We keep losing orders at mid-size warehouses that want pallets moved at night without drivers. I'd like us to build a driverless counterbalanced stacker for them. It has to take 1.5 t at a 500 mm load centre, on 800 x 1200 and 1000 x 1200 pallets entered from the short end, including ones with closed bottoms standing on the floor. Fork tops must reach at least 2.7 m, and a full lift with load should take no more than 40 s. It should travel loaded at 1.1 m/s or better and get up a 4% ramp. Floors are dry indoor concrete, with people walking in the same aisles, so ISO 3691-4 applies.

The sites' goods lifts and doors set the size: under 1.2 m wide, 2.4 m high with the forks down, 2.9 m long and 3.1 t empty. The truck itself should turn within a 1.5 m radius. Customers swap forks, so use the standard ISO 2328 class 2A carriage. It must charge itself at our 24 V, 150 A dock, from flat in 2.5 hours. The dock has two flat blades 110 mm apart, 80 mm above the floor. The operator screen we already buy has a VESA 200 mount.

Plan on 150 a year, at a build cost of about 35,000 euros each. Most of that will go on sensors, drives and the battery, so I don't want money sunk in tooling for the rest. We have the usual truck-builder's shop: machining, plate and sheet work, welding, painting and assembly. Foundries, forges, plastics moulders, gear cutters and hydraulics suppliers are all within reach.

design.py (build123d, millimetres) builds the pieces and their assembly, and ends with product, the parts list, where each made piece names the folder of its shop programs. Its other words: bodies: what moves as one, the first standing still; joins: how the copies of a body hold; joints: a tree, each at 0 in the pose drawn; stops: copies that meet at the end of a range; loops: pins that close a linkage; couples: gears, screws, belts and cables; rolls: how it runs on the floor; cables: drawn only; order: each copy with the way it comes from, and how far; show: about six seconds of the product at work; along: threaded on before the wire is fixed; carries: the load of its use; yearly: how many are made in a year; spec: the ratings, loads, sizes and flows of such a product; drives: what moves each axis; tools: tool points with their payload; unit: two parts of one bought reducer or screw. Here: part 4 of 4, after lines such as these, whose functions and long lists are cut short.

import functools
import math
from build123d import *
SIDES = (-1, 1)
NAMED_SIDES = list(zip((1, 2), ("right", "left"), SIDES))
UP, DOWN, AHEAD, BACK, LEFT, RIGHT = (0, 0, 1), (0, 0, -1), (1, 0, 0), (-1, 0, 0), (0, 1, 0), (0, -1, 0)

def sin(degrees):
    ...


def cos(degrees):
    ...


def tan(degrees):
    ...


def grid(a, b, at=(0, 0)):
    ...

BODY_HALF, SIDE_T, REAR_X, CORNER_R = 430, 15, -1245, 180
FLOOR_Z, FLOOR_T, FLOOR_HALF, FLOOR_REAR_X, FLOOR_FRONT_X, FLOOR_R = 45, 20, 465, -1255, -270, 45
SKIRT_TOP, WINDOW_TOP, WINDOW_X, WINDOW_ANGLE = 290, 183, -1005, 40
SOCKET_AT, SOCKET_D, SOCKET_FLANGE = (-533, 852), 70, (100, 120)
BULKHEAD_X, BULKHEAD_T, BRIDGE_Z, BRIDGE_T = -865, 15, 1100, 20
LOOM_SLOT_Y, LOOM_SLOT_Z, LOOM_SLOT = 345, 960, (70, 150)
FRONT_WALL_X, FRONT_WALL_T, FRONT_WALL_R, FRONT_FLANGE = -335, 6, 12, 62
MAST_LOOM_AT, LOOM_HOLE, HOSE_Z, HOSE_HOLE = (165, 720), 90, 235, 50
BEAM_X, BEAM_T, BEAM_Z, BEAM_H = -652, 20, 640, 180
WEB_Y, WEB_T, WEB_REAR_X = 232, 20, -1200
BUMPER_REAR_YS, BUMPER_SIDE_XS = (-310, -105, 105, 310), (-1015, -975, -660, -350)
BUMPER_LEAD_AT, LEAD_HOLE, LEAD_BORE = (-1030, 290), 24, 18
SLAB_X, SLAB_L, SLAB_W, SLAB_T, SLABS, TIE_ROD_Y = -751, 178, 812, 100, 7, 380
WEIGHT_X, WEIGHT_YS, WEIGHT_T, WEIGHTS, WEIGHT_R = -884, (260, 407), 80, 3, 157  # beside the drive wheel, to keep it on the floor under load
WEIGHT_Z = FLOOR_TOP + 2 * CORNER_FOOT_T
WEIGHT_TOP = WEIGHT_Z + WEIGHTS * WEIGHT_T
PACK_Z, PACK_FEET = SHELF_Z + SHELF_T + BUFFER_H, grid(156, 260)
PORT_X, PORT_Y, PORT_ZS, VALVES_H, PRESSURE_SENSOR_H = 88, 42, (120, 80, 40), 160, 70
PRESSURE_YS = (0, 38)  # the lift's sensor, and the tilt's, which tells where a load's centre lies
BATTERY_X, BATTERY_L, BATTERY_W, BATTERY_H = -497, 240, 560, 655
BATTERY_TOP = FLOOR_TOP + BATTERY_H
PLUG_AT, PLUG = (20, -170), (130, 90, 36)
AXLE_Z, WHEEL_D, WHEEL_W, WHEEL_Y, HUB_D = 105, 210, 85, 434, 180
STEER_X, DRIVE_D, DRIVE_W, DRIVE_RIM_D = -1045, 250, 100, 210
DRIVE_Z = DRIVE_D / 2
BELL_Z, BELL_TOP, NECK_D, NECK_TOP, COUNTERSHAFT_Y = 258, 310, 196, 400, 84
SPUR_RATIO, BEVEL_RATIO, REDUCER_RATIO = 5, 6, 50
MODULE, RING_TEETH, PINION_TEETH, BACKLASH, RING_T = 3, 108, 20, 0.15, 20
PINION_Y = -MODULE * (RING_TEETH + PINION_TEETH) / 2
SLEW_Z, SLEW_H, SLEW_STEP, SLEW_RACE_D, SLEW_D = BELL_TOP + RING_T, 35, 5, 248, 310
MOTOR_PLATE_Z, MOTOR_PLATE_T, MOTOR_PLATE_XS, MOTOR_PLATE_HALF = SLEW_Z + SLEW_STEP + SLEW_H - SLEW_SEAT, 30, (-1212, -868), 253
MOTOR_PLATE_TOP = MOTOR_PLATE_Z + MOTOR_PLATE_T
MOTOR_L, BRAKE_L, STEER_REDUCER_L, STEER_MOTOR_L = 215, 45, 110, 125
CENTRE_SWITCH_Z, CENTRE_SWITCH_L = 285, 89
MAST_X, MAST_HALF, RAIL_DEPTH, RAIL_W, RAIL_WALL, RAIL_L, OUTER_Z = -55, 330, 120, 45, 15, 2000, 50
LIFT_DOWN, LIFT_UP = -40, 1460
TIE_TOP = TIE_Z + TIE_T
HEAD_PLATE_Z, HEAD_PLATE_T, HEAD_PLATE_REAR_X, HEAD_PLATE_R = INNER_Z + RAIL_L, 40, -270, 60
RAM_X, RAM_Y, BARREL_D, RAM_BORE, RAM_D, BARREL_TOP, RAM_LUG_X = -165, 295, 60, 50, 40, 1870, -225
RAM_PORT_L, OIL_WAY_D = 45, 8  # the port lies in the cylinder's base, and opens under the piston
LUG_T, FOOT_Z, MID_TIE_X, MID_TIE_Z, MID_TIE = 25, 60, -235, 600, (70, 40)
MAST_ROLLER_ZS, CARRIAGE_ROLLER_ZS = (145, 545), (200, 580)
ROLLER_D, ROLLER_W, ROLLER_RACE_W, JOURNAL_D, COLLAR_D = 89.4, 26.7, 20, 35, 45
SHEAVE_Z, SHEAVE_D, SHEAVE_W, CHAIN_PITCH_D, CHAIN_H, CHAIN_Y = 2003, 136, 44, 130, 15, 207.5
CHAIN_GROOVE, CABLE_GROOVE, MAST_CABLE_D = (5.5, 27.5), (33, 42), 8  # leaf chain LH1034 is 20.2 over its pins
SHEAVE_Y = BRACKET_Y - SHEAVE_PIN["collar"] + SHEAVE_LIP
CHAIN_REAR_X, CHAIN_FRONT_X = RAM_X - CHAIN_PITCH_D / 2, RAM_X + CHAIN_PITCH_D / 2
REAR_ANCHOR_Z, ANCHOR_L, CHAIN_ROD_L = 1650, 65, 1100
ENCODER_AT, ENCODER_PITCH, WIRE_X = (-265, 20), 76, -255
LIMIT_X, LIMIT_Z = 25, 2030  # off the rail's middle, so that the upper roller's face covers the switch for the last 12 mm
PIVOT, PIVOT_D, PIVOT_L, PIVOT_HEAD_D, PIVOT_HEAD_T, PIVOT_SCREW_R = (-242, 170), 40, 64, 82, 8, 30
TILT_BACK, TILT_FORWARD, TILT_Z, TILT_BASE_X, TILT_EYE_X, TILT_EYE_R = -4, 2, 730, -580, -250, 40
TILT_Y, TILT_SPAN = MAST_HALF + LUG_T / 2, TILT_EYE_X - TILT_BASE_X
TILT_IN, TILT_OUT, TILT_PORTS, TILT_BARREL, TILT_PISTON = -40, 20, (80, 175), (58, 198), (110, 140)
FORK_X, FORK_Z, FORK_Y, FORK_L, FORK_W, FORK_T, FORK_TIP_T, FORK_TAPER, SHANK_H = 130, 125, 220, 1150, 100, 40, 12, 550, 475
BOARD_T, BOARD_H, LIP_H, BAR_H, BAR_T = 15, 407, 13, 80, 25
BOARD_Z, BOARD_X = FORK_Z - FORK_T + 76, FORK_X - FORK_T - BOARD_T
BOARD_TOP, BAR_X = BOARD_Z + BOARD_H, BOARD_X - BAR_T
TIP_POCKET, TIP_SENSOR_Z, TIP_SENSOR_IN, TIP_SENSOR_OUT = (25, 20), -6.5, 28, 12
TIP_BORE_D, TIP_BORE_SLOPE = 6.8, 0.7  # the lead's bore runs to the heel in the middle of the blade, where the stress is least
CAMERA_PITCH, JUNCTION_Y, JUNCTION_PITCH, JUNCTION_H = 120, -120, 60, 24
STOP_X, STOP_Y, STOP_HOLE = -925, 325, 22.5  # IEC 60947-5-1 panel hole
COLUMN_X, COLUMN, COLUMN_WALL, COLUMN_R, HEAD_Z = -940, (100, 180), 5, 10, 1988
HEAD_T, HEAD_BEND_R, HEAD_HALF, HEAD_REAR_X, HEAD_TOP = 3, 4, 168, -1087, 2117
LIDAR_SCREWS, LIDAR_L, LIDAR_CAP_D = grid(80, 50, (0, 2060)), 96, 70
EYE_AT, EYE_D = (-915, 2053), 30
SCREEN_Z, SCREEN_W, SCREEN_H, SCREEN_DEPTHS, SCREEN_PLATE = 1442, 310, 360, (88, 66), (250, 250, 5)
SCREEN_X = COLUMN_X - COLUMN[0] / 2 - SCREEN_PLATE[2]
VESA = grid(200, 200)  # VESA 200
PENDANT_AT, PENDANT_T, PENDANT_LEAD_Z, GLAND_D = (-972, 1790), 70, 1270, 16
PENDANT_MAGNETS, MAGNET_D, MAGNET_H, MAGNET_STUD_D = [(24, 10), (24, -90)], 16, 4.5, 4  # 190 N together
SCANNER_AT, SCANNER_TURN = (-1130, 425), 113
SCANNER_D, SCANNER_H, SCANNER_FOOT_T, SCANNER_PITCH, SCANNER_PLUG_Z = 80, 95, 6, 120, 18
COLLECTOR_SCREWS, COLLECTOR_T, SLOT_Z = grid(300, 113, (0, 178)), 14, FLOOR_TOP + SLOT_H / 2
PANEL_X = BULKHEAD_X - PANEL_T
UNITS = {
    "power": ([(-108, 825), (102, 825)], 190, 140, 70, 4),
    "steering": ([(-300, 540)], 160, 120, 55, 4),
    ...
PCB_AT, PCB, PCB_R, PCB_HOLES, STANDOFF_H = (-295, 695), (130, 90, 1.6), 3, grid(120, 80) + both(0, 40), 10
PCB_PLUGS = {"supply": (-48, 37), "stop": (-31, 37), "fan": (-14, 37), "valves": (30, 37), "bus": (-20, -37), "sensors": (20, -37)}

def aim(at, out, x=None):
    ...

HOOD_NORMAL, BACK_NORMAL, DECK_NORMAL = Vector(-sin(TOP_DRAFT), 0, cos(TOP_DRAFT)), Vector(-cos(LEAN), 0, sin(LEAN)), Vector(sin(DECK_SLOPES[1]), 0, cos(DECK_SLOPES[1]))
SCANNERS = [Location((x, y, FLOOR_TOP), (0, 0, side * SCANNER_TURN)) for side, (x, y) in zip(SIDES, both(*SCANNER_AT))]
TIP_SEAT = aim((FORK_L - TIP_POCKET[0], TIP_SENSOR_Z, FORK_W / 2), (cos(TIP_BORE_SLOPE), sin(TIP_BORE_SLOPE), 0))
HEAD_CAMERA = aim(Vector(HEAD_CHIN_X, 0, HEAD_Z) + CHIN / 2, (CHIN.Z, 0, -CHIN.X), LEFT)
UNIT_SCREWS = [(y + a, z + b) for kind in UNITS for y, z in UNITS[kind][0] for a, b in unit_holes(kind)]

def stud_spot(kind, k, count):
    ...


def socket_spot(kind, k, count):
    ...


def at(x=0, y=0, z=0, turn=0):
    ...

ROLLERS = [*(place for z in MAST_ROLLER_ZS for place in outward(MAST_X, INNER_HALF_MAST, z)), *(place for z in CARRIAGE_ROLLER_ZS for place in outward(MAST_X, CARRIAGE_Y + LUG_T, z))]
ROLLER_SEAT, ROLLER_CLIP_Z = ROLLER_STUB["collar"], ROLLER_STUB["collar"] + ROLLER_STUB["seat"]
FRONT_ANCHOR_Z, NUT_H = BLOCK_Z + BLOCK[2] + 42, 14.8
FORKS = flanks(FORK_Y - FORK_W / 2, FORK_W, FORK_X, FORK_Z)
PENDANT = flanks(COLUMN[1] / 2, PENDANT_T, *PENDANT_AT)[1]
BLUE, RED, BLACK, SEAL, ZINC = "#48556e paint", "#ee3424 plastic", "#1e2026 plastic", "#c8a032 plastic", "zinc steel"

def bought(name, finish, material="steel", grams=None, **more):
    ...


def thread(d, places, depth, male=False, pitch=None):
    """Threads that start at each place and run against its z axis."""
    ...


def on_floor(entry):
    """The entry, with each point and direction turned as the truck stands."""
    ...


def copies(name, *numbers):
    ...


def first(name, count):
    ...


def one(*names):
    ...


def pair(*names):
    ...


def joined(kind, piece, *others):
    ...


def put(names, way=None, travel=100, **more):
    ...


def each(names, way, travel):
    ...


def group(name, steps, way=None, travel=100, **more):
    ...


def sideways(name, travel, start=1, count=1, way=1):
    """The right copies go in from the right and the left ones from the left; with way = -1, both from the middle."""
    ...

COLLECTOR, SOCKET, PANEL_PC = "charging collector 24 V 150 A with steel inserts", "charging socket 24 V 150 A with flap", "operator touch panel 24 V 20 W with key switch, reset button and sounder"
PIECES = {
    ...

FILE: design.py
    "Screen": bought(PANEL_PC, "#1e2026 paint", "aluminium", 4200, threads=thread(6, [aim((x, y, 0), DOWN) for x, y in VESA], 14)),
    "Screen gasket": bought(PANEL_PC, "black rubber", "rubber EPDM", 12),
    "Screen glass": bought(PANEL_PC, "#2e333e plastic", "glass", 400),
    "Pendant": bought("hand control pendant 24 V with enabling switch", "#f2c818 plastic", "plastic", 450, threads=thread(MAGNET_STUD_D, [(x, y, PENDANT_T - MAGNET_H) for x, y in PENDANT_MAGNETS], 9)),
    "Pendant magnet": bought("neodymium pot magnet 16 with M4 stud, 95 N", ZINC, grams=8, threads=thread(MAGNET_STUD_D, [(0, 0, 0)], 7, True)),
    **{name: bought(f"rubber grommet {size}", "black rubber", "rubber") for name, size in
       (("Screen grommet", "18 x 24 x 5"), ("Cable bush", "18 x 24 x 20"), ("Slot liner", "70 x 150 x 25"), ("Tray grommet", "34 x 2, blind"), ("Hose grommet", "40 x 50 x 6"), ("Loom grommet", "80 x 90 x 6"))},
    "Traction controller": bought("AC motor controller 24 V 350 A, CANopen, with brake output and safe torque off", BLACK, "aluminium", 1800),
    "Pump controller": bought("AC motor controller 24 V 350 A, CANopen, for the pump, with safe torque off", BLACK, "aluminium", 1800),
    "Steering controller": bought("three-phase steering servo controller 24 V 70 A, CANopen", BLACK, "aluminium", 1000),
    "Main contactor": bought("main contactor 24 V 400 A", BLACK, "plastic", 900),
    "Precharge relay": bought("precharge relay 24 V with 10 ohm 50 W resistor", BLACK, "plastic", 120),
    "Main fuse": bought("fuse 300 A in its holder", "white plastic", "plastic", 200),
    "Steering fuse": bought("fuse 50 A in its holder", "white plastic", "plastic", 90),
    "Control fuse": bought("fuse 15 A in its holder", "white plastic", "plastic", 90),
    "Converter": bought("isolated DC converter 24 V to 24 V 200 W with enable input and fused outputs", "aluminium", "aluminium", 600),
    "Navigation computer": bought("fanless navigation computer 24 V 40 W with Wi-Fi, CAN and Ethernet", "aluminium", "aluminium", 1700),
    "Safety controller": bought("two-channel safety controller 24 V 6 W with speed monitor", "#f2c818 plastic", "plastic", 600),
    "Standoff": bought("hexagon standoff M3 x 10, male and female", "brass", "brass", threads=thread(3, [(0, 0, 0)], 6, True) + thread(3, [(0, 0, STANDOFF_H)], 7)),
    "Safety scanner": bought("safety laser scanner 275 degrees, 24 V 4 W", BLACK, "aluminium", 700),
    "Charging block": bought(COLLECTOR, BLACK, "plastic", 1200, threads=thread(8, [(y, z, COLLECTOR_T) for y, z in COLLECTOR_SCREWS], COLLECTOR_T)),
    "Charging contact": bought(COLLECTOR, "copper", "copper", 65),
    "Charging socket": bought(SOCKET, "#b4b6ba plastic", "plastic", 350),
    "Socket flap": bought(SOCKET, "#747c7c plastic", "plastic", 30),
    "Fan": bought("filter fan 24 V 3 W with grille", BLACK, "plastic", 150),
    "Stop button": bought("emergency stop button 22 mm", "#d02038 plastic", "plastic", 35, threads=thread(22, [(0, 0, 0)], 24, True, 1.5)),
    "Stop contacts": bought("stop button contact block, two NC, 24 V 2 A, with collar", BLACK, "plastic", 40, threads=thread(22, [(0, 0, 0)], 24, False, 1.5)),
}

# Cables. Supply rails, all from the 24 V 270 Ah battery:
#   B+ 24 V 300 A, 70 mm2: plug, main fuse, main contactor, then the traction (90 A, 270 A peak) and pump (160 A) controllers, each with its own B- from the plug.
#     The controllers share a limit of 300 A: the pump is held back while the truck pulls away. The precharge relay fills their capacitors before the contactor closes.
#   steering 24 V 50 A, 10 mm2, and its three phases likewise: from behind the contactor through its own fuse
#   control 24 V 8 A, 2.5 mm2: from behind the main fuse through its own fuse to the converter, which the screen's key switch turns on; from there to the
#     computer, the safety controller and the interface board, and through them to every sensor; and to the three controllers' logic, along their bus cables
#   charging 28.8 V 150 A, 35 mm2 a pole: the rear contacts and the side socket, each to the battery's charging port, which stays dead until a charger answers
# Traction controller: motor phases, encoder, brake coil. Pump controller: motor phases. Steering controller: motor phases, encoder, centre switch.
# Safety controller, in: stop buttons, bumper, safety scanners, tip sensors, limit switches, traction, steering and height encoders, lift and tilt pressure, the pendant with its
#   enabling switch, and the screen's reset button. A stop opens contactor and precharge relay, takes the torque off traction and pump, which drops the brake, and opens the
#   loop that feeds the valve coils, so that the lowering valve shuts. The limit switches take the torque off the pump only.
#   It picks the scanners' fields by speed and steering angle. Drive end first it allows 1.5 m/s empty and 1.3 laden; forks first, or with the forks over 500 mm, 0.3 m/s
#   with the sounder on (ISO 3691-4). It sets off at 0.1 m/s, which the bumper stops, until it has covered the wedge between the scanners' fields.
#   Over 10.5 MPa of lift pressure it stops the lift; under 0.5 MPa the forks have landed, and it stops the lowering before the chains go slack.
#   From the lift and tilt pressures, read with the mast upright as a pallet comes free, it works out the load's moment about the front axle, and stops the lift over 1,040 kg m.
#   The mast tilts forward only with the fork tops over 200 mm, and they go lower only once it is upright.
# Interface board: four valve coils and the fan out; inclinometer and battery on its CAN.
# Computer: CAN to the controllers and the board; safety controller, screen, navigation scanner, head camera (with both side sensors), pallet camera.
def lead(d, finish, *stations, radius=None):
    """A cable through points with rounded corners; a body's name stands before the points that move with that body."""
    body, spots = "chassis", []
    for station in stations:
        if isinstance(station, str):
            body = station
        elif not spots or (Vector(station) - spots[-1][1]).length > 1:
            spots.append((body, Vector(station)))
    ways = [b - a for (_, a), (_, b) in zip(spots, spots[1:])]
    through = [[*spots[0], ways[0].normalized()]]
    for k, ((body, spot), before, after) in enumerate(zip(spots[1:-1], ways, ways[1:])):
        reach = min((radius or 3.6 * d) * tan(before.get_angle(after) / 2), before.length * (0.48 if k else 0.9), after.length * (0.48 if k < len(ways) - 2 else 0.9))
        through += [[body, spot - before.normalized() * reach, before.normalized()], [body, spot + after.normalized() * reach, after.normalized()]] if reach > 0.5 else [[body, spot, after.normalized()]]
    return {"d": d, "finish": finish, "through": [[body, tuple(spot), tuple(way)] for body, spot, way in (*through, [*spots[-1], ways[-1].normalized()])]}


def spliced(*leads):
    return {**leads[0], "through": [station for part in leads for station in part["through"]]}


def over_sheave(d, finish, y, rear, front):
    """From the stations behind the mast, over the rising sheave, down to those on the carriage."""
    turn = [["inner mast", (RAM_X - CHAIN_PITCH_D / 2 * cos(a), y, SHEAVE_Z + CHAIN_PITCH_D / 2 * sin(a)), (sin(a), 0, cos(a))] for a in range(0, 181, 45)]
    return spliced(lead(d, finish, *rear), {"through": turn}, lead(d, finish, *front))


def terminal(kind, k, count, unit=0, power=False):
    """A power stud or a socket of a unit on the controller plate."""
    places, _, _, depth, _ = UNITS[kind]
    (y, z), (along, up) = places[unit], (stud_spot if power else socket_spot)(kind, k, count)
    return (PANEL_X - depth - (14 if power else 10), y - along, z + up)


def off(end, x, *corners):
    """From a terminal out to the layer x, and along it through corners (y, z)."""
    return [end, (x, *end[1:]), *((x, *corner) for corner in corners)]


def link(d, finish, start, end, x, *corners):
    return lead(d, finish, *off(start, x, *corners), (x, *end[1:]), end)


def forward(end, side, k):
    """From a socket through a slot in the bulkhead, in the loom's k-th place."""
    y, z = side * (LOOM_SLOT_Y + 26), LOOM_SLOT_Z - 20 + 9 * k
    return [*off(end, LOOM_X - 7 * k, (y, end[2] + 70), (y, z)), (BULKHEAD_X + 40, y, z)]


def to_mast(end, side, k, y, z):
    """Through the bulkhead, round the battery's way out and through the front wall."""
    way, x = forward(end, side, k), FRONT_WALL_X - 23
    return [*way, (x, *way[-1][1:]), (x, y, way[-1][2]), (x, y, z), (FRONT_WALL_X + 25, y, z), "outer mast"]


def up_tower(end, k, y):
    """From a socket through the bridge into the column."""
    return [*off(end, LOOM_X - 9 * k, (end[1], TRUNK_Z), (y, TRUNK_Z)), (COLUMN_X, y, TRUNK_Z)]


def plug(x, y, z):
    """From a pole of the battery's plug up to z."""
    return [(BATTERY_X + PLUG_AT[0] + x, PLUG_AT[1] + y, height) for height in (BATTERY_TOP + PLUG[2], z)]


def from_battery(x, y, z, layer):
    """From the plug back through the right slot in the bulkhead."""
    way = plug(x, -25, z)
    return [*way, (way[0][0], y, z), (layer, y, z)]


def from_scanner(side):
    """Across the window and up the channel in the corner weights."""
    start, out = (tuple((SCANNERS[side > 0] * at(-SCANNER_D / 2 - reach, 0, SCANNER_PLUG_Z)).position) for reach in (12, 45))
    return [start, out, *((CHANNEL_X, side * CHANNEL_Y, z) for z in (WINDOW_TOP - 30, ABOVE_WEIGHTS))]


def from_tip(side):
    """Along the fork's bore, out at its heel and round a loop that lets the fork slide to any notch."""
    start, heel = (tuple((FORKS[side > 0] * TIP_SEAT * at(z=-depth)).position) for depth in (TIP_SENSOR_IN, FORK_X + FORK_L - TIP_POCKET[0] - TIP_LOOP_X))
    loop = [(side * 40, heel[2]), (side * 40, 148), (side * 170, 148), (side * 170, 215), (JUNCTION_Y + side * 10, 215), (JUNCTION_Y + side * 10, JUNCTION_Z)]
    return ["carriage", start, heel, *((TIP_LOOP_X, y, z) for y, z in loop), (CAMERA_X - 12, *loop[-1])]


PLUS, MINUS, PHASE, SIGNAL, HOSE = "red rubber", "black rubber", "#e87818 rubber", "#303238 rubber", "black rubber"
LOOM_X, TRUNK_Z, CROSS_Z, LOOP_X, LOOP_Z = -1005, 1068, 740, -1165, 712
TRACTION_STUDS, PUMP_STUDS = ([terminal("power", k, 5, unit, True) for k in range(5)] for unit in (0, 1))
TRACTION_PLUGS, PUMP_PLUGS = ([terminal("power", k, 4, unit) for k in range(4)] for unit in (0, 1))
CHANNEL_X, CHANNEL_Y, ABOVE_WEIGHTS = STEER_X - 17, WEIGHT_YS[0] + 36, WEIGHT_TOP + 45
STEER_STUDS = [terminal("steering", k, 5, power=True) for k in range(5)]
CONTACTOR, FUSE, CONVERTER_IN = ([terminal(kind, k, 2, power=True) for k in range(2)] for kind in ("contactor", "fuse", "converter"))
STEER_PLUGS, CONVERTER, COMPUTER = ([terminal(kind, k, count) for k in range(count)] for kind, count in (("steering", 4), ("converter", 5), ("computer", 8)))
SAFETY = {name: terminal("safety", k, 20) for k, name in enumerate((
    "left scanner", "right scanner", "bumper", "steering", "speed", "computer", "supply", "torque off", "valve loop", "contactor",
    "right limit", "left limit", "pressure", "height", "tips", "right stop", "left stop", "pendant", "reset", "precharge"))}
STEER_FUSE, CONTROL_FUSE, PRECHARGE = ([terminal("branch", k, 2, unit, True) for k in range(2)] for unit in range(3))
BOARD_PLUGS = {name: (PANEL_X - STANDOFF_H - PCB[2], PCB_AT[0] - x, PCB_AT[1] + y) for name, (x, y) in PCB_PLUGS.items()}
STEER_LEAD_Z, STEER_ENCODER_Z, TRACTION_ENCODER_Z = MOTOR_PLATE_TOP + STEER_REDUCER_L + 97, MOTOR_PLATE_TOP + STEER_REDUCER_L + STEER_MOTOR_L + 16, NECK_TOP + MOTOR_L + BRAKE_L + 16
PORTS = {side: [(SLAB_X + PORT_X, side * PORT_Y, PACK_Z + z) for z in PORT_ZS] for side in SIDES}
CAMERA_X, CAMERA_Z, CAMERA_LEAD_Y = BAR_X + BAR_T / 2, BOARD_Z + BAR_H + 30, SHEAVE_Y - sum(CABLE_GROOVE) / 2
TIP_LOOP_X, JUNCTION_Z = 25, BOARD_Z + BAR_H + 15
LEAD_TURN_Z = FRONT_ANCHOR_Z + ANCHOR_L  # the carriage's leads leave the chains at the anchors
HEAD_PLUG = lambda x, out=0: (HEAD_CAMERA * at(x, 0, -HEAD_T - 30 - out)).position
PENDANT_PLUG = tuple((PENDANT * at(24, -148, PENDANT_T / 2)).position)
CABLES = [
    *(over_sheave(CHAIN_H - 0.2, "blackened steel", y, ["outer mast", (CHAIN_REAR_X, y, REAR_ANCHOR_Z + ANCHOR_L), (CHAIN_REAR_X, y, REAR_ANCHOR_Z + ANCHOR_L + 30)],
                  ["carriage", (CHAIN_FRONT_X, y, FRONT_ANCHOR_Z + ANCHOR_L + 30), (CHAIN_FRONT_X, y, FRONT_ANCHOR_Z + ANCHOR_L)]) for y in (-CHAIN_Y, CHAIN_Y)),
    # The height encoder's wire
    lead(1, "steel", "outer mast", (WIRE_X, ENCODER_AT[1], TIE_TOP + 94), "inner mast", (WIRE_X, ENCODER_AT[1], HEAD_PLATE_Z - 20)),
    # Hoses to the lift and tilt cylinders
    *(lead(13, HOSE, port, (port[0], side * RAM_Y, port[2]), (-450, side * RAM_Y, port[2]), (-450, side * RAM_Y, HOSE_Z), "outer mast", (RAM_X - RAM_PORT_L, side * RAM_Y, HOSE_Z))
      for side in SIDES for port in PORTS[side][2:]),
    *(lead(10, HOSE, port, (port[0], side * TILT_Y, port[2]), (TILT_BASE_X + x, side * TILT_Y, port[2]), f"{hand} tilt barrel", (TILT_BASE_X + x, side * TILT_Y, TILT_Z + 50))
      for _, hand, side in NAMED_SIDES for port, x in zip(PORTS[side][1::-1], TILT_PORTS)),
    # Battery, fuse, contactor, precharge and controllers
    lead(15, PLUS, *from_battery(-50, -325, FUSE[1][2], -1010), *off(FUSE[1], -1010)[::-1]),
    lead(15, MINUS, *from_battery(-25, -325, 970, -1030), *off(TRACTION_STUDS[4], -1030)[::-1]),
    lead(15, MINUS, *from_battery(0, -345, 970, -1048), *off(PUMP_STUDS[3], -1048, (-40, 970))[::-1]),
    link(15, PLUS, FUSE[0], CONTACTOR[1], -1025), link(15, PLUS, CONTACTOR[0], TRACTION_STUDS[0], -1025), link(15, PLUS, CONTACTOR[0], PUMP_STUDS[4], -1028),
    *(link(5, PLUS, CONTACTOR[k], PRECHARGE[k], -990) for k in range(2)),
    link(7, PLUS, TRACTION_STUDS[0], STEER_FUSE[0], -990), link(7, PLUS, STEER_FUSE[1], STEER_STUDS[0], -990, (-215, 895), (-215, 690)),
    link(7, MINUS, TRACTION_STUDS[4], STEER_STUDS[1], -986, (-235, 810), (-235, 720), (STEER_STUDS[1][1], 660)),
    link(5, PLUS, FUSE[0], CONTROL_FUSE[1], -960), link(5, PLUS, CONTROL_FUSE[0], CONVERTER_IN[1], -1002, (60, 1050)), link(5, MINUS, PUMP_STUDS[3], CONVERTER_IN[0], -985),
    # Motor phases; those of the traction motor hang in a loop of 600 mm, where full lock takes 350
    *(lead(12, PHASE, *off(stud, -1005), (LOOP_X, stud[1], 825), (LOOP_X, y, LOOP_Z), "drive unit", (STEER_X + 96, y, LOOP_Z), (STEER_X + 96, y, NECK_TOP + 214))
      for stud, y in zip(TRACTION_STUDS[3:0:-1], (-28, 0, 28))),
    *(lead(12, PHASE, *off(PUMP_STUDS[k], -1095 + 15 * k, (PUMP_STUDS[k][1] - 60, 930), (y, 930), (y, 1018)), (x, y, 1018), (x, -200 - 25 * k, 1018), (x, -200 - 25 * k, PACK_Z + 170))
      for k in range(3) for x, y in [(SLAB_X - 15 + 15 * k, -324 - 15 * k)]),
    *(lead(7, PHASE, stud, (-990, *stud[1:]), (x, stud[1], STEER_LEAD_Z), (x, PINION_Y - 58, STEER_LEAD_Z)) for stud, x in zip(STEER_STUDS[2:], (STEER_X + 10, STEER_X, STEER_X - 10))),
    # Charging: the rear contacts, the side socket and its pilot
    *(lead(12, finish, (REAR_X + SIDE_T + COLLECTOR_T / 2, y, 255), (REAR_X + SIDE_T + COLLECTOR_T / 2, y, 440), (-1130, y - 222, 560), (-1090, y - 222, 908), (-810, y - 222, 908), (-720, y - 222, 945),
           (end[0][0], y - 222, 945), *end[::-1]) for finish, y, x in ((PLUS, -110, 25), (MINUS, -128, 50)) for end in [plug(x, 25, 945)]),
    *(lead(d, finish, *((SOCKET_AT[0] + a, y, SOCKET_AT[1] + b) for y in (45 - BODY_HALF, turn)), (end[0][0], turn, SOCKET_AT[1] + b), *end[::-1])
      for d, finish, a, b, turn, x, y in ((12, PLUS, -12, 0, -265, 25, -25), (12, MINUS, 12, 0, -285, 50, -25), (4, SIGNAL, 0, 20, -275, 38, 0)) for end in [plug(x, y, SOCKET_AT[1] + b)]),
    # Control supply and CAN
    link(5, SIGNAL, CONVERTER[0], COMPUTER[7], -995, (182, 925), (182, 540)), link(5, SIGNAL, CONVERTER[1], SAFETY["supply"], -1003, (192, 915), (192, 720)),
    link(5, SIGNAL, CONVERTER[2], BOARD_PLUGS["supply"], -975, (-3, 925), (-3, CROSS_Z)), link(5, SIGNAL, CONVERTER[3], PUMP_PLUGS[2], -980, (87, 910)),
    link(5, SIGNAL, COMPUTER[6], PUMP_PLUGS[0], -980, (172, 560), (172, 710)), link(5, SIGNAL, PUMP_PLUGS[3], TRACTION_PLUGS[0], -980),
    link(5, SIGNAL, TRACTION_PLUGS[3], STEER_PLUGS[0], -970, (-205, 710), (-205, 550)), link(5, SIGNAL, STEER_PLUGS[1], BOARD_PLUGS["bus"], -965),
    link(5, SIGNAL, COMPUTER[5], SAFETY["computer"], -985),
    # Encoders, each to its controller and to the safety controller; brake and centre switch
    lead(5, SIGNAL, *off(TRACTION_PLUGS[2], -1000), (LOOP_X + 35, -14, 771), (LOOP_X + 35, -14, LOOP_Z), "drive unit", (STEER_X + 72, -14, LOOP_Z), (STEER_X + 72, 0, TRACTION_ENCODER_Z), (STEER_X + 41, 0, TRACTION_ENCODER_Z)),
    lead(5, SIGNAL, *off(SAFETY["speed"], -1075, (180, 771)), (LOOP_X + 35, 42, 771), (LOOP_X + 35, 42, LOOP_Z), "drive unit", (STEER_X + 34, 42, LOOP_Z), (STEER_X + 34, 42, TRACTION_ENCODER_Z), (STEER_X + 34, 8, TRACTION_ENCODER_Z)),
    lead(5, SIGNAL, *off(TRACTION_PLUGS[2], -990), (LOOP_X + 45, 14, 771), (LOOP_X + 45, 14, LOOP_Z), "drive unit", (STEER_X + 50, 14, LOOP_Z), (STEER_X + 50, 14, NECK_TOP + MOTOR_L + BRAKE_L)),
    lead(5, SIGNAL, *off(STEER_PLUGS[2], -1000), (-1075, -300, 540), (-1075, -300, STEER_ENCODER_Z), (STEER_X, -300, STEER_ENCODER_Z), (STEER_X, PINION_Y - 41, STEER_ENCODER_Z)),
    lead(5, SIGNAL, *off(SAFETY["steering"], -1090, (SAFETY["steering"][1], 500)), (-1190, 200, 500), (-1190, PINION_Y - 34, 500), (-1130, PINION_Y - 34, STEER_ENCODER_Z), (STEER_X - 8, PINION_Y - 34, STEER_ENCODER_Z)),
    lead(4, SIGNAL, *off(STEER_PLUGS[3], -1000), (-1190, -290, ABOVE_WEIGHTS), (-1190, 200, ABOVE_WEIGHTS), *((STEER_X, CHANNEL_Y, z) for z in (ABOVE_WEIGHTS, CENTRE_SWITCH_Z)), (STEER_X, WEB_Y + WEB_T + 14, CENTRE_SWITCH_Z)),
    # Safety circuit: scanners, bumper, limit switches, stop buttons, lift and tilt pressure, height, contactor and precharge coils, torque off, valve loop
    lead(5, SIGNAL, *from_scanner(1), *off(SAFETY["left scanner"], CHANNEL_X, (SAFETY["left scanner"][1], 600))[::-1]),
    lead(5, SIGNAL, *from_scanner(-1), *off(SAFETY["right scanner"], CHANNEL_X, (SAFETY["right scanner"][1], TRUNK_Z), (-368, TRUNK_Z), (-368, 560))[::-1]),
    lead(4, SIGNAL, (-860, FLOOR_HALF, 36), (-860, BUMPER_LEAD_AT[1], 36), (*BUMPER_LEAD_AT, 36), (*BUMPER_LEAD_AT, 600), *off(SAFETY["bumper"], BUMPER_LEAD_AT[0])[::-1]),
    *(lead(4, SIGNAL, *to_mast(SAFETY[f"{hand} limit"], 1, n - 1, MAST_LOOM_AT[0] + 14 * side, MAST_LOOM_AT[1] + 22), (-258, MAST_LOOM_AT[0] + 40 * side, 815), (-258, side * 336, 815), (-150, side * 336, 815),
           (-122, side * 322, 850), (-122, side * 322, LIMIT_Z), (-122, side * 362, LIMIT_Z), (MAST_X - side * LIMIT_X, side * 362, LIMIT_Z), (MAST_X - side * LIMIT_X, side * (MAST_HALF + 14), LIMIT_Z))
      for n, hand, side in NAMED_SIDES),
    *(lead(4, SIGNAL, *off(end, x, (end[1], TRUNK_Z), *([(y, TRUNK_Z)] if side < 0 else [])), (STOP_X + 20, y, TRUNK_Z), (STOP_X + 20, y, 1158), (STOP_X, side * (STOP_Y - 17), 1158))
      for _, hand, side in NAMED_SIDES for end, x, y in [(SAFETY[f"{hand} stop"], -985 + 4 * side, side * (STOP_Y - 70))]),
    *(lead(5, SIGNAL, *way[:-1], (x, *way[-1][1:]), (x, y, way[-1][2]), (x, y, 1085), (SLAB_X, y, 1085), (SLAB_X, y, PACK_Z + VALVES_H + PRESSURE_SENSOR_H))
      for k, y in zip((2, 6), PRESSURE_YS) for way, x in [(forward(SAFETY["pressure"], 1, k), SLAB_X - 78)]),
    lead(5, SIGNAL, *to_mast(SAFETY["height"], 1, 4, MAST_LOOM_AT[0] + 14, MAST_LOOM_AT[1] - 22), (-262, 250, 700), (-205, 250, 700), (-205, 250, TIE_TOP + 25),
         (ENCODER_AT[0], 250, TIE_TOP + 25), (ENCODER_AT[0], ENCODER_AT[1] + 27, TIE_TOP + 25)),
    link(4, SIGNAL, SAFETY["contactor"], terminal("contactor", 0, 1), -995, (200, 700), (200, 935), (40, 935)),
    link(4, SIGNAL, SAFETY["precharge"], terminal("branch", 0, 1, 2), -970, (205, 740), (205, 1075), (20, 1075)),
    *(link(4, SIGNAL, SAFETY["torque off"], end, x, (SAFETY["torque off"][1], 748), (end[1] + 20, 748)) for end, x in ((TRACTION_PLUGS[1], -968), (PUMP_PLUGS[1], -973))),
    link(4, SIGNAL, SAFETY["valve loop"], BOARD_PLUGS["stop"], -979, (SAFETY["valve loop"][1], BOARD_PLUGS["stop"][2])),
    # Interface board: valve coils, fan, battery, inclinometer
    *(lead(4, SIGNAL, *way, (SLAB_X + x, *way[-1][1:]), (SLAB_X + x, way[-1][1], 1050 + y / 4), (SLAB_X + x, y, 1050 + y / 4), (SLAB_X + x, y, PACK_Z + 215))
      for k, (x, y) in enumerate(grid(70, 54)) for way in [forward(BOARD_PLUGS["valves"], -1, k + 3)]),
    *(lead(4, SIGNAL, *way, (BEAM_X + 12, *way[-1][1:]), (BEAM_X + 12, 345, 990), (SOCKET_AT[0], 365, 990), (SOCKET_AT[0], 365, SOCKET_AT[1] + 30), (SOCKET_AT[0], BODY_HALF - 40, SOCKET_AT[1] + 30))
      for way in [forward(BOARD_PLUGS["fan"], -1, 2)]),
    *(lead(5, SIGNAL, *way, (-575, *way[-1][1:]), (-575, end[0][1], end[1][2]), *end[::-1]) for way in [forward(BOARD_PLUGS["sensors"], -1, 0)] for end in [plug(-25, 25, 900)]),
    lead(5, SIGNAL, *to_mast(BOARD_PLUGS["sensors"], -1, 1, MAST_LOOM_AT[0] - 22, MAST_LOOM_AT[1]), (MID_TIE_X - 10, 90, 725), (MID_TIE_X - 10, 0, 725), (MID_TIE_X - 10, 0, MID_TIE_Z + MID_TIE[1] + 28)),

    # Pallet camera and fork tip sensors
    over_sheave(MAST_CABLE_D - 0.2, SIGNAL, CAMERA_LEAD_Y, [*to_mast(COMPUTER[4], 1, 3, CAMERA_LEAD_Y, MAST_LOOM_AT[1]), (CHAIN_REAR_X, CAMERA_LEAD_Y, MAST_LOOM_AT[1]), (CHAIN_REAR_X, CAMERA_LEAD_Y, REAR_ANCHOR_Z)],
                ["carriage", (CHAIN_FRONT_X, CAMERA_LEAD_Y, LEAD_TURN_Z + 60), (CHAIN_FRONT_X, CAMERA_LEAD_Y, LEAD_TURN_Z), (-20, 30, 400), (-20, 30, CAMERA_Z), (CAMERA_X - 12, 30, CAMERA_Z)]),
    over_sheave(MAST_CABLE_D - 0.2, SIGNAL, -CAMERA_LEAD_Y, [*to_mast(SAFETY["tips"], 1, 5, MAST_LOOM_AT[0] - 14, MAST_LOOM_AT[1] - 22), (-260, MAST_LOOM_AT[0] - 14, 698), (-260, -CAMERA_LEAD_Y, 698),
                                                             (CHAIN_REAR_X, -CAMERA_LEAD_Y, 760), (CHAIN_REAR_X, -CAMERA_LEAD_Y, REAR_ANCHOR_Z)],
                ["carriage", (CHAIN_FRONT_X, -CAMERA_LEAD_Y, LEAD_TURN_Z + 60), (CHAIN_FRONT_X, -CAMERA_LEAD_Y, LEAD_TURN_Z), (-20, JUNCTION_Y, 400), (CAMERA_X, JUNCTION_Y, 340), (CAMERA_X, JUNCTION_Y, BOARD_Z + BAR_H + JUNCTION_H)]),
    *(lead(4, SIGNAL, *from_tip(side)) for side in SIDES),
    # Tower: screen with its key switch and reset button, navigation scanner, head camera, side sensors, pendant
    lead(7, SIGNAL, *up_tower(COMPUTER[0], 0, -3), (COLUMN_X, -3, SCREEN_Z), (SCREEN_X, -3, SCREEN_Z)),
    lead(4, SIGNAL, *off(CONVERTER[4], -975, (60, 1000), (60, 1080), (5, 1080)), (COLUMN_X, 5, 1080), (COLUMN_X, 5, SCREEN_Z), (SCREEN_X, 5, SCREEN_Z)),
    lead(4, SIGNAL, *up_tower(SAFETY["reset"], 4, 11), (COLUMN_X, 11, SCREEN_Z - 60), (COLUMN_X, 2, SCREEN_Z - 6), (SCREEN_X, 2, SCREEN_Z - 6)),
    lead(6, SIGNAL, *up_tower(COMPUTER[1], 1, -24), (COLUMN_X, -24, 2060), (HEAD_REAR_X + HEAD_T + LIDAR_L + 12, -24, 2060)),
    lead(6, SIGNAL, *up_tower(COMPUTER[2], 2, -12), (COLUMN_X, -12, 2058), HEAD_PLUG(-12, 65), HEAD_PLUG(-12)),
    *(lead(4, SIGNAL, (EYE_AT[0], side * (HEAD_HALF - 45), EYE_AT[1]), (EYE_AT[0], side * 50, EYE_AT[1]), HEAD_PLUG(side * 50, 50), HEAD_PLUG(side * 50)) for side in SIDES),
    spliced(lead(8, "black rubber", *up_tower(SAFETY["pendant"], 3, 20), (COLUMN_X, 20, PENDANT_LEAD_Z), (COLUMN_X, 100, PENDANT_LEAD_Z)),
            lead(8, "black rubber", (COLUMN_X, 118, PENDANT_LEAD_Z), (COLUMN_X, 160, PENDANT_LEAD_Z), (-1000, 230, 1200), (-1060, 330, 1230), (-1060, 330, 1335), (-990, 230, 1345),
                 (*PENDANT_PLUG[:2], 1480), PENDANT_PLUG, radius=80)),
]

# MAG fillet welds, in fixtures that hold the bored plates on mandrels; paint comes last.
WELDS = [
    *joined("weld", "Floor plate-1", *pair("Side plate", "Drive web", "Axle cheek", "Leg"), *one("Rear bulkhead", "Front wall", "Rear skirt"), *first("Battery stop", 4)),
    *joined("weld", "Rear bulkhead-1", "Tower bridge-1", *pair("Deck post", "Drive web")), *joined("weld", "Head plate-1", *pair("Chain keeper")), *joined("weld", "Tilt beam-1", *pair("Tilt lug")),
    *(weld for n in (1, 2) for weld in (
        *joined("weld", f"Side plate-{n}", f"Axle cheek-{n}", f"Leg-{n}", f"Wheel arch-{n}", *one("Rear bulkhead", "Front wall", "Rear skirt", "Tower bridge", "Tilt beam")),
        *joined("weld", f"Axle cheek-{n}", f"Stub axle-{n}"),
        *joined("weld", f"Outer rail-{n}", "Top tie-1", f"Gusset-{n}", f"Tilt bracket-{n}", f"Foot lug-{n}"),
        *joined("weld", f"Gusset-{n}", "Top tie-1"), *joined("weld", f"Tilt bracket-{n}", "Middle tie-1"), *joined("weld", f"Foot lug-{n}", "Foot plate-1"),
        *joined("weld", f"Inner rail-{n}", "Head plate-1", *pair("Inner tie"), *copies("Roller stub", n, n + 2)),
        *joined("weld", f"Sheave bracket-{n}", "Head plate-1", f"Sheave pin-{n}"),
        *joined("weld", f"Carriage cheek-{n}", *one("Upper bar", "Lower bar"), f"Anchor block-{n}", *copies("Roller stub", n + 4, n + 6)))),
    *joined("weld", "Fork board-1", *one("Upper bar", "Lower bar")),
    *joined("weld", "Backrest frame-1", "Backrest rail-1", *first("Backrest bar", 4)), *joined("weld", "Backrest rail-1", *first("Backrest bar", 4)),
    *joined("weld", "Column-1", *one("Tower foot", "Tower cap", "Screen plate")),
]
PRESSED = [
    *([f"{a}-{n}", f"{b}-{n}", "press"] for n in (1, 2) for a, b in (("Pivot bush", "Axle cheek"), ("Tilt bush", "Tilt lug"), ("Sheave bearing outer", "Sheave"))),
    *([f"Tilt bush-{n + 2}", f"Tilt bracket-{n}", "press"] for n in (1, 2)),
    *([f"Wheel bearing outer-{n}", f"Wheel hub-{(n + 1) // 2}", "press"] for n in (1, 2, 3, 4)),
    *([f"Thrust pad-{n}", f"Roller stub-{n}", "press"] for n in range(1, 9)),
    *joined("press", "Head shell-1", *first("Lid nut", 4)), *([f"Stay nut-{n}", f"Cover stay-{(n + 1) // 2}", "press"] for n in (1, 2, 3, 4)),
]
# Circlips are sprung into their grooves with pliers.
CLIPPED = [
    *([f"{clip} circlip-{n}", f"{seat}-{n}", "snap"] for clip, seat, count in (("Wheel", "Wheel hub", 2), ("Sheave", "Sheave", 2), ("Tilt", "Tilt pin", 4), ("Journal", "Roller stub", 8)) for n in range(1, count + 1)),
    *([f"Journal circlip-{n + 8}", f"Sheave pin-{n}", "snap"] for n in (1, 2)),
]
HINGE, SLIDE = dict(type="hinge"), dict(type="slide")


def wheel_steps(n, side):
    out = (0, side, 0)
    return [*group(f"wheel {n}", [put(f"Wheel hub-{n}"), put(f"Load tyre-{n}", out),
                                  *(put([f"Wheel bearing inner-{k}", f"Wheel bearing outer-{k}"], out) for k in (2 * n - 1, 2 * n)), put(f"Wheel circlip-{n}", out, 30)], out),
            put(f"Hub cap-{n}", out, 30), put(f"Hub screw-{n}", out, 40)]


def roller_steps(*numbers):
    return [step for n in numbers for out in [RIGHT if n % 2 else LEFT] for step in (
        put([f"Roller inner-{n}", f"Roller-{n}"], out, 40), put(f"Journal circlip-{n}", out, 20), put(f"Roller shim-{n}", out, 20), put(f"Thrust pad-{n}", out, 20))]


def bearing_steps(joint, start=1):
    """A right and a left spherical bearing, pressed in from the middle."""
    return [put([f"{joint} bush-{start + k}", f"{joint} ball-{start + k}"], (0, -side, 0), 50) for k, side in enumerate(SIDES)]


def sheave_steps(n, side):
    out = (0, -side, 0)
    return [*group(f"sheave {n}", [put(f"Sheave-{n}"), put([f"Sheave bearing inner-{n}", f"Sheave bearing outer-{n}"], out, 50), put(f"Sheave circlip-{n}", out, 20)], out, 50),
            put(f"Journal circlip-{n + 8}", out, 20)]


CHASSIS_STEPS = [
    put("Floor plate-1"), put(first("Battery stop", 4), UP), put("Rear bulkhead-1", UP), put(pair("Drive web"), UP), put("Tower bridge-1", BACK), put(pair("Deck post"), UP),
    *sideways("Side plate", 100), put(pair("Axle cheek"), UP, 250), *sideways("Stub axle", 100), put("Front wall-1", UP, 1100),
    *group("tilt beam", [put("Tilt beam-1"), put(pair("Tilt lug"), AHEAD)], UP, 550),
    put("Rear skirt-1", BACK, 200), *sideways("Wheel arch", 100), *sideways("Leg", 100),
    *sideways("Pivot spacer", 70, way=-1), *bearing_steps("Pivot"), *bearing_steps("Tilt"),
    put(pair("Anti-tip pad"), DOWN, 10), put(pair("Pad screw"), DOWN, 40), put(pair("Hose grommet") + one("Loom grommet"), AHEAD, 20), put(first("Cable bush", 3), UP, 30),
]
DRIVE_STEPS = [
    put(one("Gearbox case", "Gearbox input", "Gearbox countershaft", "Gearbox output")), put(one("Drive wheel", "Drive tyre"), RIGHT, 120), put(first("Wheel bolt", 5), RIGHT, 60),
    put("Ring gear-1", UP), put(one("Slewing inner ring", "Slewing outer ring"), UP), put(first("Inner ring screw", 8), UP), put("Motor plate-1", UP), put(first("Outer ring screw", 8), UP, 60),
]
MOTOR_STEPS = [
    put(one("Traction stator", "Traction rotor", "Brake", "Traction encoder"), path=[(0, 0, 50), (-350, 0, 0)]),
    *(put(copies("Motor screw", *numbers), path=[(0, 0, 30), (0, side * 40, 0), (-350, 0, 0)]) for side, numbers in zip(SIDES, ((3, 4), (1, 2)))),
    *group("steering gear", [
        put(one("Steering reducer", "Steering output", "Steering motor", "Steering rotor", "Steering encoder")), put("Pinion key-1", (cos(180 / PINION_TEETH), sin(180 / PINION_TEETH), 0), 20),
        put("Steering pinion-1", DOWN, 50), put("Pinion washer-1", DOWN, 10), put("Pinion screw-1", DOWN, 30)], path=[(0, 0, 110), (-300, 0, 0)]),
    *(put(copies("Reducer screw", *numbers), path=[(0, 0, 30), (0, side * 25, 0), (-300, 0, 0)]) for side, numbers in zip(SIDES, ((1, 3), (2, 4)))), put("Centre switch-1", LEFT),
]
CARRIAGE_STEPS = [
    put("Fork board-1"), put(one("Upper bar", "Lower bar"), BACK),
    *(step for n in (1, 2) for step in group(f"cheek {n}", [put(f"Carriage cheek-{n}"), put(copies("Roller stub", n + 4, n + 6), (0, SIDES[n - 1], 0), 30), put(f"Anchor block-{n}", BACK)], BACK)),
    *roller_steps(5, 6, 7, 8), put(pair("Chain stud"), UP, 150), put(copies("Chain nut", 5, 6), DOWN, 40), put(copies("Chain nut", 7, 8), UP, 75),
    put(copies("Lock nut", 3, 4), UP, 50), put(copies("Chain anchor", 3, 4), UP, 40),
    put(one("Pallet camera", "Tip junction"), BACK, 60), put(pair("Camera screw", "Junction screw"), UP, 30),
]
INNER_MAST_STEPS = [
    *group("head plate", [put("Head plate-1"), put(pair("Chain keeper"), DOWN), *(step for n in (1, 2) for step in group(f"bracket {n}", [put(f"Sheave bracket-{n}"), put(f"Sheave pin-{n}", (0, -SIDES[n - 1], 0), 40)], DOWN))]),
    put(pair("Inner rail"), DOWN), put(pair("Inner tie"), BACK), *each(copies("Roller stub", 1, 3), RIGHT, 30), *each(copies("Roller stub", 2, 4), LEFT, 30),
    *roller_steps(1, 2, 3, 4), *sheave_steps(1, -1), *sheave_steps(2, 1), put("Wire eye-1", DOWN, 20),
    *group("carriage", CARRIAGE_STEPS, DOWN, 600),
]
MAST_STEPS = [
    put("Top tie-1"), put(pair("Outer rail"), AHEAD, 150), put(pair("Gusset"), UP, 220), *sideways("Tilt bracket", 50), *sideways("Foot lug", 50), put(one("Middle tie", "Foot plate"), BACK, 200),
    *bearing_steps("Tilt", 3), *(put([f"Lift barrel-{n}", f"Lift rod-{n}"], path=[(0, 0, 20), (13, 0, 0), (0, 0, 2100)]) for n in (1, 2)), put(pair("Barrel screw"), UP, 50),
    put(pair("Foot washer"), DOWN, 10), put(pair("Foot screw"), DOWN, 40),
    put(pair("Chain rod"), UP, 1300), put(copies("Chain nut", 1, 2), DOWN, 40), put(copies("Chain nut", 3, 4), UP, 1100), put(pair("Lock nut"), UP, 50), put(pair("Chain anchor"), UP, 40),
    put(one("Height encoder", "Inclinometer"), BACK), put(first("Sensor screw", 4), UP, 30), *sideways("Limit switch", 30),
    *group("inner mast", INNER_MAST_STEPS, UP, 2100), put(pair("Rod bolt"), UP, 80), *sideways("Fork", 300), put(pair("Fork latch"), UP, 50),
    put(pair("Tip sensor"), (cos(TIP_BORE_SLOPE), 0, sin(TIP_BORE_SLOPE)), 70),
]
PANEL_STEPS = [
    put("Controller plate-1"),
    put(one("Traction controller", "Pump controller", "Steering controller", "Main contactor", "Main fuse", "Steering fuse", "Control fuse", "Precharge relay", "Converter", "Navigation computer", "Safety controller"), BACK),
    put(first("Unit screw", len(UNIT_SCREWS)), BACK, 30), put(first("Standoff", len(PCB_HOLES)), BACK, 20), put("Interface board-1", BACK, 20), put(first("Board screw", len(PCB_HOLES)), BACK, 20),
]
TOWER_STEPS = [
    put("Column-1"), put("Tower foot-1", DOWN), put("Tower cap-1", UP), put("Screen plate-1", BACK), put("Pendant gland-1", LEFT, 20), put("Screen grommet-1", BACK, 20),
]
ORDER = [
    *CHASSIS_STEPS, *wheel_steps(1, -1), *wheel_steps(2, 1),
    put("Bumper-1", BACK, 1050), put(first("Bumper screw", 4), BACK, 50), *sideways("Bumper screw", 50, 5, len(BUMPER_SIDE_XS)),
    put(one("Charging block") + pair("Charging contact"), path=[(20, 0, 0), (0, 0, 350)]), put(first("Skirt screw", 4), BACK, 40),
    *(step for n in (1, 2) for step in group(f"corner {n}", [put(f"Corner foot-{n}"), put(f"Corner foot-{n + 2}", UP, 30), put(f"Scanner tray-{n}", BACK, 30),
                                                            put(copies("Tray screw", 2 * n - 1, 2 * n), BACK, 20), put(f"Tray grommet-{n}", (0, SIDES[n - 1], 0), 15)], path=[(0, 0, 320), (-400, 0, 0)])),
    *(put(f"Safety scanner-{n}", (cos(SCANNER_TURN), side * sin(SCANNER_TURN), 0), 150) for n, _, side in NAMED_SIDES), put(first("Scanner screw", 4), UP, 30),
    *group("drive", DRIVE_STEPS, path=[(0, 0, 330), (-450, 0, 0)]), put(first("Plate screw", 8), UP, 70),
    *group("controller plate", PANEL_STEPS, BACK, 400), put(first("Panel screw", 4), BACK, 30), put(pair("Slot liner"), BACK, 40),
    *MOTOR_STEPS,
    *(put(copies("Corner weight", 2 * k + 1, 2 * k + 2), path=[(0, 0, max(SKIRT_TOP + 15 - WEIGHT_Z - k * WEIGHT_T, 3)), (-400, 0, 0)]) for k in range(WEIGHTS)),
    put(first("Corner rod", 4), UP, 420), put(first("Corner washer", 4), UP, 40), put(first("Corner nut", 4), UP, 40),
    put(pair("Tie rod"), UP, 1150), *each(first("Counterweight slab", SLABS), UP, 1150),
    *group("power pack", [put("Pump shelf-1"), put(first("Buffer", 4), UP, 20), put(one("Valve block", "Pump motor", "Oil tank"), UP), put(first("Pack screw", 4), UP, 20),
                          put(pair("Pressure sensor"), UP, 80)], UP, 450),
    put(pair("Tie washer"), UP, 50), put(pair("Tie nut"), UP, 50),
    *(step for n in (1, 2) for step in group(f"tilt cylinder {n}", [put([f"Tilt barrel-{n}", f"Tilt rod-{n}"]), put(f"Tilt nut-{n}", AHEAD, 50), put(f"Tilt clevis-{n}", AHEAD, 40)], AHEAD, 700)),
    *sideways("Tilt pin", 80, way=-1), *sideways("Tilt circlip", 15),
    *group("mast", MAST_STEPS, AHEAD, 450), put(pair("Pivot shim"), path=[(0, 0, 130), (400, 0, 0)]),
    *(put(names, path=[(0, -side * 270, 0), (0, 0, 350), (130, 0, 0), (0, 0, 1800)]) for n, _, side in NAMED_SIDES
      for names in (f"Pivot pin-{n}", copies("Pivot screw", 2 * n - 1, 2 * n), f"Grease nipple-{n}")),
    *(put(f"Tilt pin-{n + 2}", path=[(0, -side * 70, 0), (-60, 0, 0), (0, 0, 1500)]) for n, _, side in NAMED_SIDES), *sideways("Tilt circlip", 15, 3),
    put("Right end plate-1", RIGHT, 30), put("Left end plate-1", LEFT, 30), *sideways("End screw", 40, 1, 2),
    *group("backrest", [put("Backrest frame-1"), put("Backrest rail-1", AHEAD), put(first("Backrest bar", 4), AHEAD)], AHEAD, 150), *sideways("Backrest bolt", 30, 1, 2),
    put("Battery-1", UP, 1150), put("Battery clamp-1", UP, 450), put(pair("Clamp screw"), UP, 30), put(copies("Clamp screw", 3, 4), AHEAD, 30),
    put(one("Charging socket", "Socket flap"), RIGHT, 60), put("Fan-1", LEFT, 60), *sideways("Socket screw", 20, 1, 4),
    *group("tower", TOWER_STEPS, UP), put(first("Tower screw", 4), UP, 40), put(one("Screen", "Screen gasket", "Screen glass"), BACK), put(first("Screen screw", 4), AHEAD, 30),
    *group("head shell", [put("Head shell-1"), put(first("Lid nut", 4), DOWN, 10)], UP), put(first("Head screw", 4), UP, 150),
    put("Navigation scanner-1", path=[(45, 0, 0), (0, 0, 150)]), put(first("Lid screw", 4), BACK, 20),
    put("Head camera-1", path=[(-80, 0, 35), (0, 0, 150)]), put(copies("Lid screw", 5, 6), Plane(HEAD_CAMERA).z_dir, 20),
    *group("head lid", [put("Head lid-1"), *sideways("Side sensor", 60), *sideways("Side sensor nut", 50, way=-1)], UP, 150), put(copies("Lid screw", 7, 8, 9, 10), UP, 20),
    *group("pendant", [put("Pendant-1"), put(pair("Pendant magnet"), RIGHT, 20)], LEFT, 30),
    *(step for n in (1, 2) for step in group(f"stay {n}", [put(f"Cover stay-{n}"), put(copies("Stay nut", 2 * n - 1, 2 * n), -BACK_NORMAL, 10)], BACK, 400)),
    put(first("Stay screw", 4), path=[(-20, 0, 0), (0, 40, 0), (-400, 0, 0)]), put(copies("Buffer", 5, 6, 7, 8), BACK_NORMAL, 20), put(copies("Buffer", 9, 10), UP, 20), put(copies("Buffer", 11, 12), DECK_NORMAL, 20),
    *group("rear cover", [put("Rear cover-1"), put(pair("Stop button"), HOOD_NORMAL, 40), put(pair("Stop contacts"), -HOOD_NORMAL, 40)], BACK, 450),
    put(first("Cover screw", 4), BACK_NORMAL, 20), put("Deck cover-1", path=[(0, 0, 200), (0, -1000, 0)]), put(copies("Cover screw", 5, 6), UP, 20), put(copies("Cover screw", 7, 8), DECK_NORMAL, 20),
]

product = {
    "name": "Driverless counterbalanced stacker, 1.5 t",
    "yearly": 150,
    "pieces": PIECES,
    "bodies": {
        "chassis": ["Floor plate-1"],
        "drive unit": [*one("Gearbox case", "Ring gear", "Slewing inner ring", "Traction stator", "Brake", "Traction encoder"), *first("Inner ring screw", 8), *first("Motor screw", 4)],
        "drive wheel": [*one("Gearbox output", "Drive wheel", "Drive tyre"), *first("Wheel bolt", 5)],
        "countershaft": one("Gearbox countershaft"),
        "gearbox input": one("Gearbox input"),
        "traction rotor": one("Traction rotor"),
        "pinion": one("Steering output", "Steering pinion", "Pinion key", "Pinion washer", "Pinion screw"),
        "steering rotor": one("Steering rotor"),
        "outer mast": [*pair("Outer rail", "Gusset", "Tilt bracket", "Foot lug", "Pivot pin", "Pivot ball", "Pivot shim", "Grease nipple",
                             "Lift barrel", "Barrel screw", "Foot washer", "Foot screw", "Limit switch", "Chain rod", "Chain anchor", "Lock nut"),
                       *one("Top tie", "Middle tie", "Foot plate", "Height encoder", "Inclinometer"), *first("Pivot screw", 4), *first("Sensor screw", 4), *first("Chain nut", 4), *copies("Tilt bush", 3, 4)],
        "inner mast": [*pair("Inner rail", "Inner tie", "Sheave bracket", "Sheave pin", "Sheave bearing inner", "Chain keeper", "Lift rod", "Rod bolt"), *one("Head plate", "Wire eye"),
                       *first("Roller stub", 4), *first("Roller inner", 4), *first("Roller shim", 4), *first("Thrust pad", 4), *copies("Journal circlip", 1, 2, 3, 4, 9, 10)],
        "carriage": [*one("Fork board", "Upper bar", "Lower bar", "Right end plate", "Left end plate", "Backrest frame", "Backrest rail", "Pallet camera", "Tip junction"),
                     *pair("Carriage cheek", "Anchor block", "Fork", "Fork latch", "Chain stud", "Camera screw", "Junction screw", "Tip sensor"), *copies("Chain anchor", 3, 4), *copies("Lock nut", 3, 4),
                     *(copy for name in ("End screw", "Backrest bar", "Backrest bolt") for copy in first(name, 4)),
                     *(copy for name in ("Roller stub", "Roller inner", "Roller shim", "Thrust pad", "Journal circlip", "Chain nut") for copy in copies(name, 5, 6, 7, 8))],
        **{f"{hand} wheel": [f"Wheel hub-{n}", f"Load tyre-{n}", f"Wheel circlip-{n}", *copies("Wheel bearing outer", 2 * n - 1, 2 * n)] for n, hand, _ in NAMED_SIDES},
        **{f"{hand} sheave": [f"Sheave-{n}", f"Sheave bearing outer-{n}", f"Sheave circlip-{n}"] for n, hand, _ in NAMED_SIDES},
        **{f"{hand} tilt barrel": [f"Tilt barrel-{n}", f"Tilt pin-{n}", f"Tilt ball-{n}", f"Tilt circlip-{n}"] for n, hand, _ in NAMED_SIDES},
        **{f"{hand} tilt rod": [f"Tilt rod-{n}", f"Tilt nut-{n}", f"Tilt clevis-{n}", f"Tilt pin-{n + 2}", f"Tilt ball-{n + 2}", f"Tilt circlip-{n + 2}"] for n, hand, _ in NAMED_SIDES},
        **{f"roller {n}": [f"Roller-{n}"] for n in range(1, 9)},
    },
    "joins": [*WELDS, *PRESSED, *CLIPPED, *joined("magnet", "Column-1", *pair("Pendant magnet")),
              *joined("glue", "Screen gasket-1", *one("Screen", "Screen glass")),  # the panel comes with its pane bonded in
              *([f"Load tyre-{n}", f"Wheel hub-{n}", "glue"] for n in (1, 2)), ["Drive tyre-1", "Drive wheel-1", "glue"]],  # a wheel maker casts the treads on over a bonding coat
    "joints": on_floor([
        dict(HINGE, name="steering", on="chassis", moves="drive unit", at=(STEER_X, 0, SLEW_Z + 20), axis=UP, range=(-90, 90)),
        dict(HINGE, name="traction", on="drive unit", moves="drive wheel", at=(STEER_X, 0, DRIVE_Z), axis=LEFT),
        dict(HINGE, name="countershaft", on="drive unit", moves="countershaft", at=(STEER_X, COUNTERSHAFT_Y, 230), axis=UP),
        dict(HINGE, name="gearbox input", on="drive unit", moves="gearbox input", at=(STEER_X, 0, BELL_TOP), axis=UP),
        dict(HINGE, name="traction rotor", on="drive unit", moves="traction rotor", at=(STEER_X, 0, NECK_TOP), axis=UP),
        dict(HINGE, name="pinion", on="chassis", moves="pinion", at=(STEER_X, PINION_Y, MOTOR_PLATE_Z), axis=UP),
        dict(HINGE, name="steering rotor", on="chassis", moves="steering rotor", at=(STEER_X, PINION_Y, MOTOR_PLATE_TOP + STEER_REDUCER_L), axis=UP),
        dict(HINGE, name="tilt", on="chassis", moves="outer mast", at=(PIVOT[0], 0, PIVOT[1]), axis=LEFT, range=(TILT_BACK, TILT_FORWARD)),
        dict(SLIDE, name="lift", on="outer mast", moves="inner mast", at=(MAST_X, 0, MAST_ROLLER_ZS[1]), axis=UP, range=(LIFT_DOWN, LIFT_UP)),
        dict(SLIDE, name="carriage", on="inner mast", moves="carriage", at=(MAST_X, 0, CARRIAGE_ROLLER_ZS[1]), axis=UP, range=(LIFT_DOWN, LIFT_UP)),
        *(joint for _, hand, side in NAMED_SIDES for joint in (
            dict(HINGE, name=f"{hand} wheel", on="chassis", moves=f"{hand} wheel", at=(0, side * (WHEEL_Y + WHEEL_W / 2), AXLE_Z), axis=LEFT),
            dict(HINGE, name=f"{hand} sheave", on="inner mast", moves=f"{hand} sheave", at=(RAM_X, side * CHAIN_Y, SHEAVE_Z), axis=LEFT),
            dict(HINGE, name=f"{hand} tilt swing", on="chassis", moves=f"{hand} tilt barrel", at=(TILT_BASE_X, side * TILT_Y, TILT_Z), axis=LEFT),
            dict(SLIDE, name=f"{hand} tilt stroke", on=f"{hand} tilt barrel", moves=f"{hand} tilt rod", at=(TILT_EYE_X, side * TILT_Y, TILT_Z), axis=AHEAD, range=(TILT_IN, TILT_OUT)))),
        *(dict(HINGE, name=f"roller {n}", on="inner mast" if n < 5 else "carriage", moves=f"roller {n}", at=tuple((place * at(z=ROLLER_SEAT + ROLLER_RACE_W / 2)).position), axis=LEFT) for n, place in enumerate(ROLLERS, 1)),
    ]),
    "stops": [{"joint": "lift", "at": end, "between": one("Lift rod", "Lift barrel")} for end in (LIFT_DOWN, LIFT_UP)],
    "loops": on_floor([{"between": [f"{hand} tilt rod", "outer mast"], "at": (TILT_EYE_X, side * TILT_Y, TILT_Z), "axis": LEFT} for _, hand, side in NAMED_SIDES]),
    "couples": [
        {"follows": "pinion", "drive": "steering", "ratio": -RING_TEETH / PINION_TEETH, "between": one("Steering pinion", "Ring gear")},
        {"follows": "steering rotor", "drive": "pinion", "ratio": REDUCER_RATIO, "between": one("Steering rotor", "Steering output"), "unit": True},
        {"follows": "countershaft", "drive": "traction", "ratio": -BEVEL_RATIO, "between": one("Gearbox countershaft", "Gearbox output"), "unit": True},
        {"follows": "gearbox input", "drive": "countershaft", "ratio": -SPUR_RATIO, "between": one("Gearbox input", "Gearbox countershaft"), "unit": True},
        {"follows": "traction rotor", "drive": "gearbox input", "ratio": 1, "between": one("Traction rotor", "Gearbox input")},
        {"follows": "carriage", "drive": "lift", "ratio": 1, "cable": True},  # by the two leaf chains, which also turn the sheaves
    ],
    # The pressure sensors stop the lift at 1.65 t or 1,040 kg m, and the relief valve lets go at 1.75 t. The truck would tip at 2.5 t upright, and at 2.1 t fully raised and
    # tilted forward (1.85 t at a load centre of 600 mm). With the rated load the drive wheel still carries 630 kg.
    "drives": [
        # 5.7 N m x 30 x 0.92, and three times that at 270 A; starting with the load on a slope of 5% takes 450. Laden, 1.3 m/s is 2,980 rpm; empty, 1.5 m/s is 3,440 rpm with a weakened field.
        {"joint": "traction", "by": one("Traction stator", "Traction rotor"), "rated": 157, "peak": 470, "speed": 690, "brake": True},
        {"joint": "steering", "by": one("Steering motor", "Steering rotor"), "rated": 270, "peak": 540, "speed": 60},  # 1.27 N m x 270 x 0.8
        {"joint": "lift", "by": one("Lift barrel", "Lift rod"), "rated": 41200, "peak": 43200, "speed": 50, "brake": True},  # two 50 mm bores at 10.5 and 11 MPa; its brake is the check valve
        {"joint": "tilt", "by": one("Tilt barrel", "Tilt rod"), "rated": 27200, "peak": 28500, "speed": 2, "brake": True},  # two 63/32 annuli on 560 mm; its brake is the load-holding valve
    ],
    "tools": [{"on": "Fork-1", "at": on_floor((FORK_X + 500, 0, FORK_Z)), "payload_kg": 1500}],
    "rolls": {"along": on_floor(AHEAD), "wheels": [["traction", "Drive tyre-1"], ["right wheel", "Load tyre-1"], ["left wheel", "Load tyre-2"]], "driven_by": "traction"},
    "carries": [{"on": pair("Fork"), "newtons": 14700}],
    "cables": on_floor(CABLES),
    "order": on_floor(ORDER),
    "show": [
        {"move": {"traction": 280}, "seconds": 1.2},
        {"move": {"lift": 60, "tilt": -3}, "seconds": 0.7},
        {"move": {"lift": 1400}, "seconds": 1.8},
        {"move": {"tilt": 1}, "seconds": 0.5},
        {"move": {"lift": 0, "tilt": 0}, "seconds": 1.3},
        {"move": {"traction": 0}, "seconds": 1},
        {"move": {"steering": 90}, "seconds": 0.6},
        {"move": {"steering": 0}, "seconds": 0.5},
    ],
    "spec": {"grams": 2600000, "size": [None, 2560, 2137], "volts": 24, "watts": 5400, "mates": [["Screen plate-1", "VESA 200"]]},
}
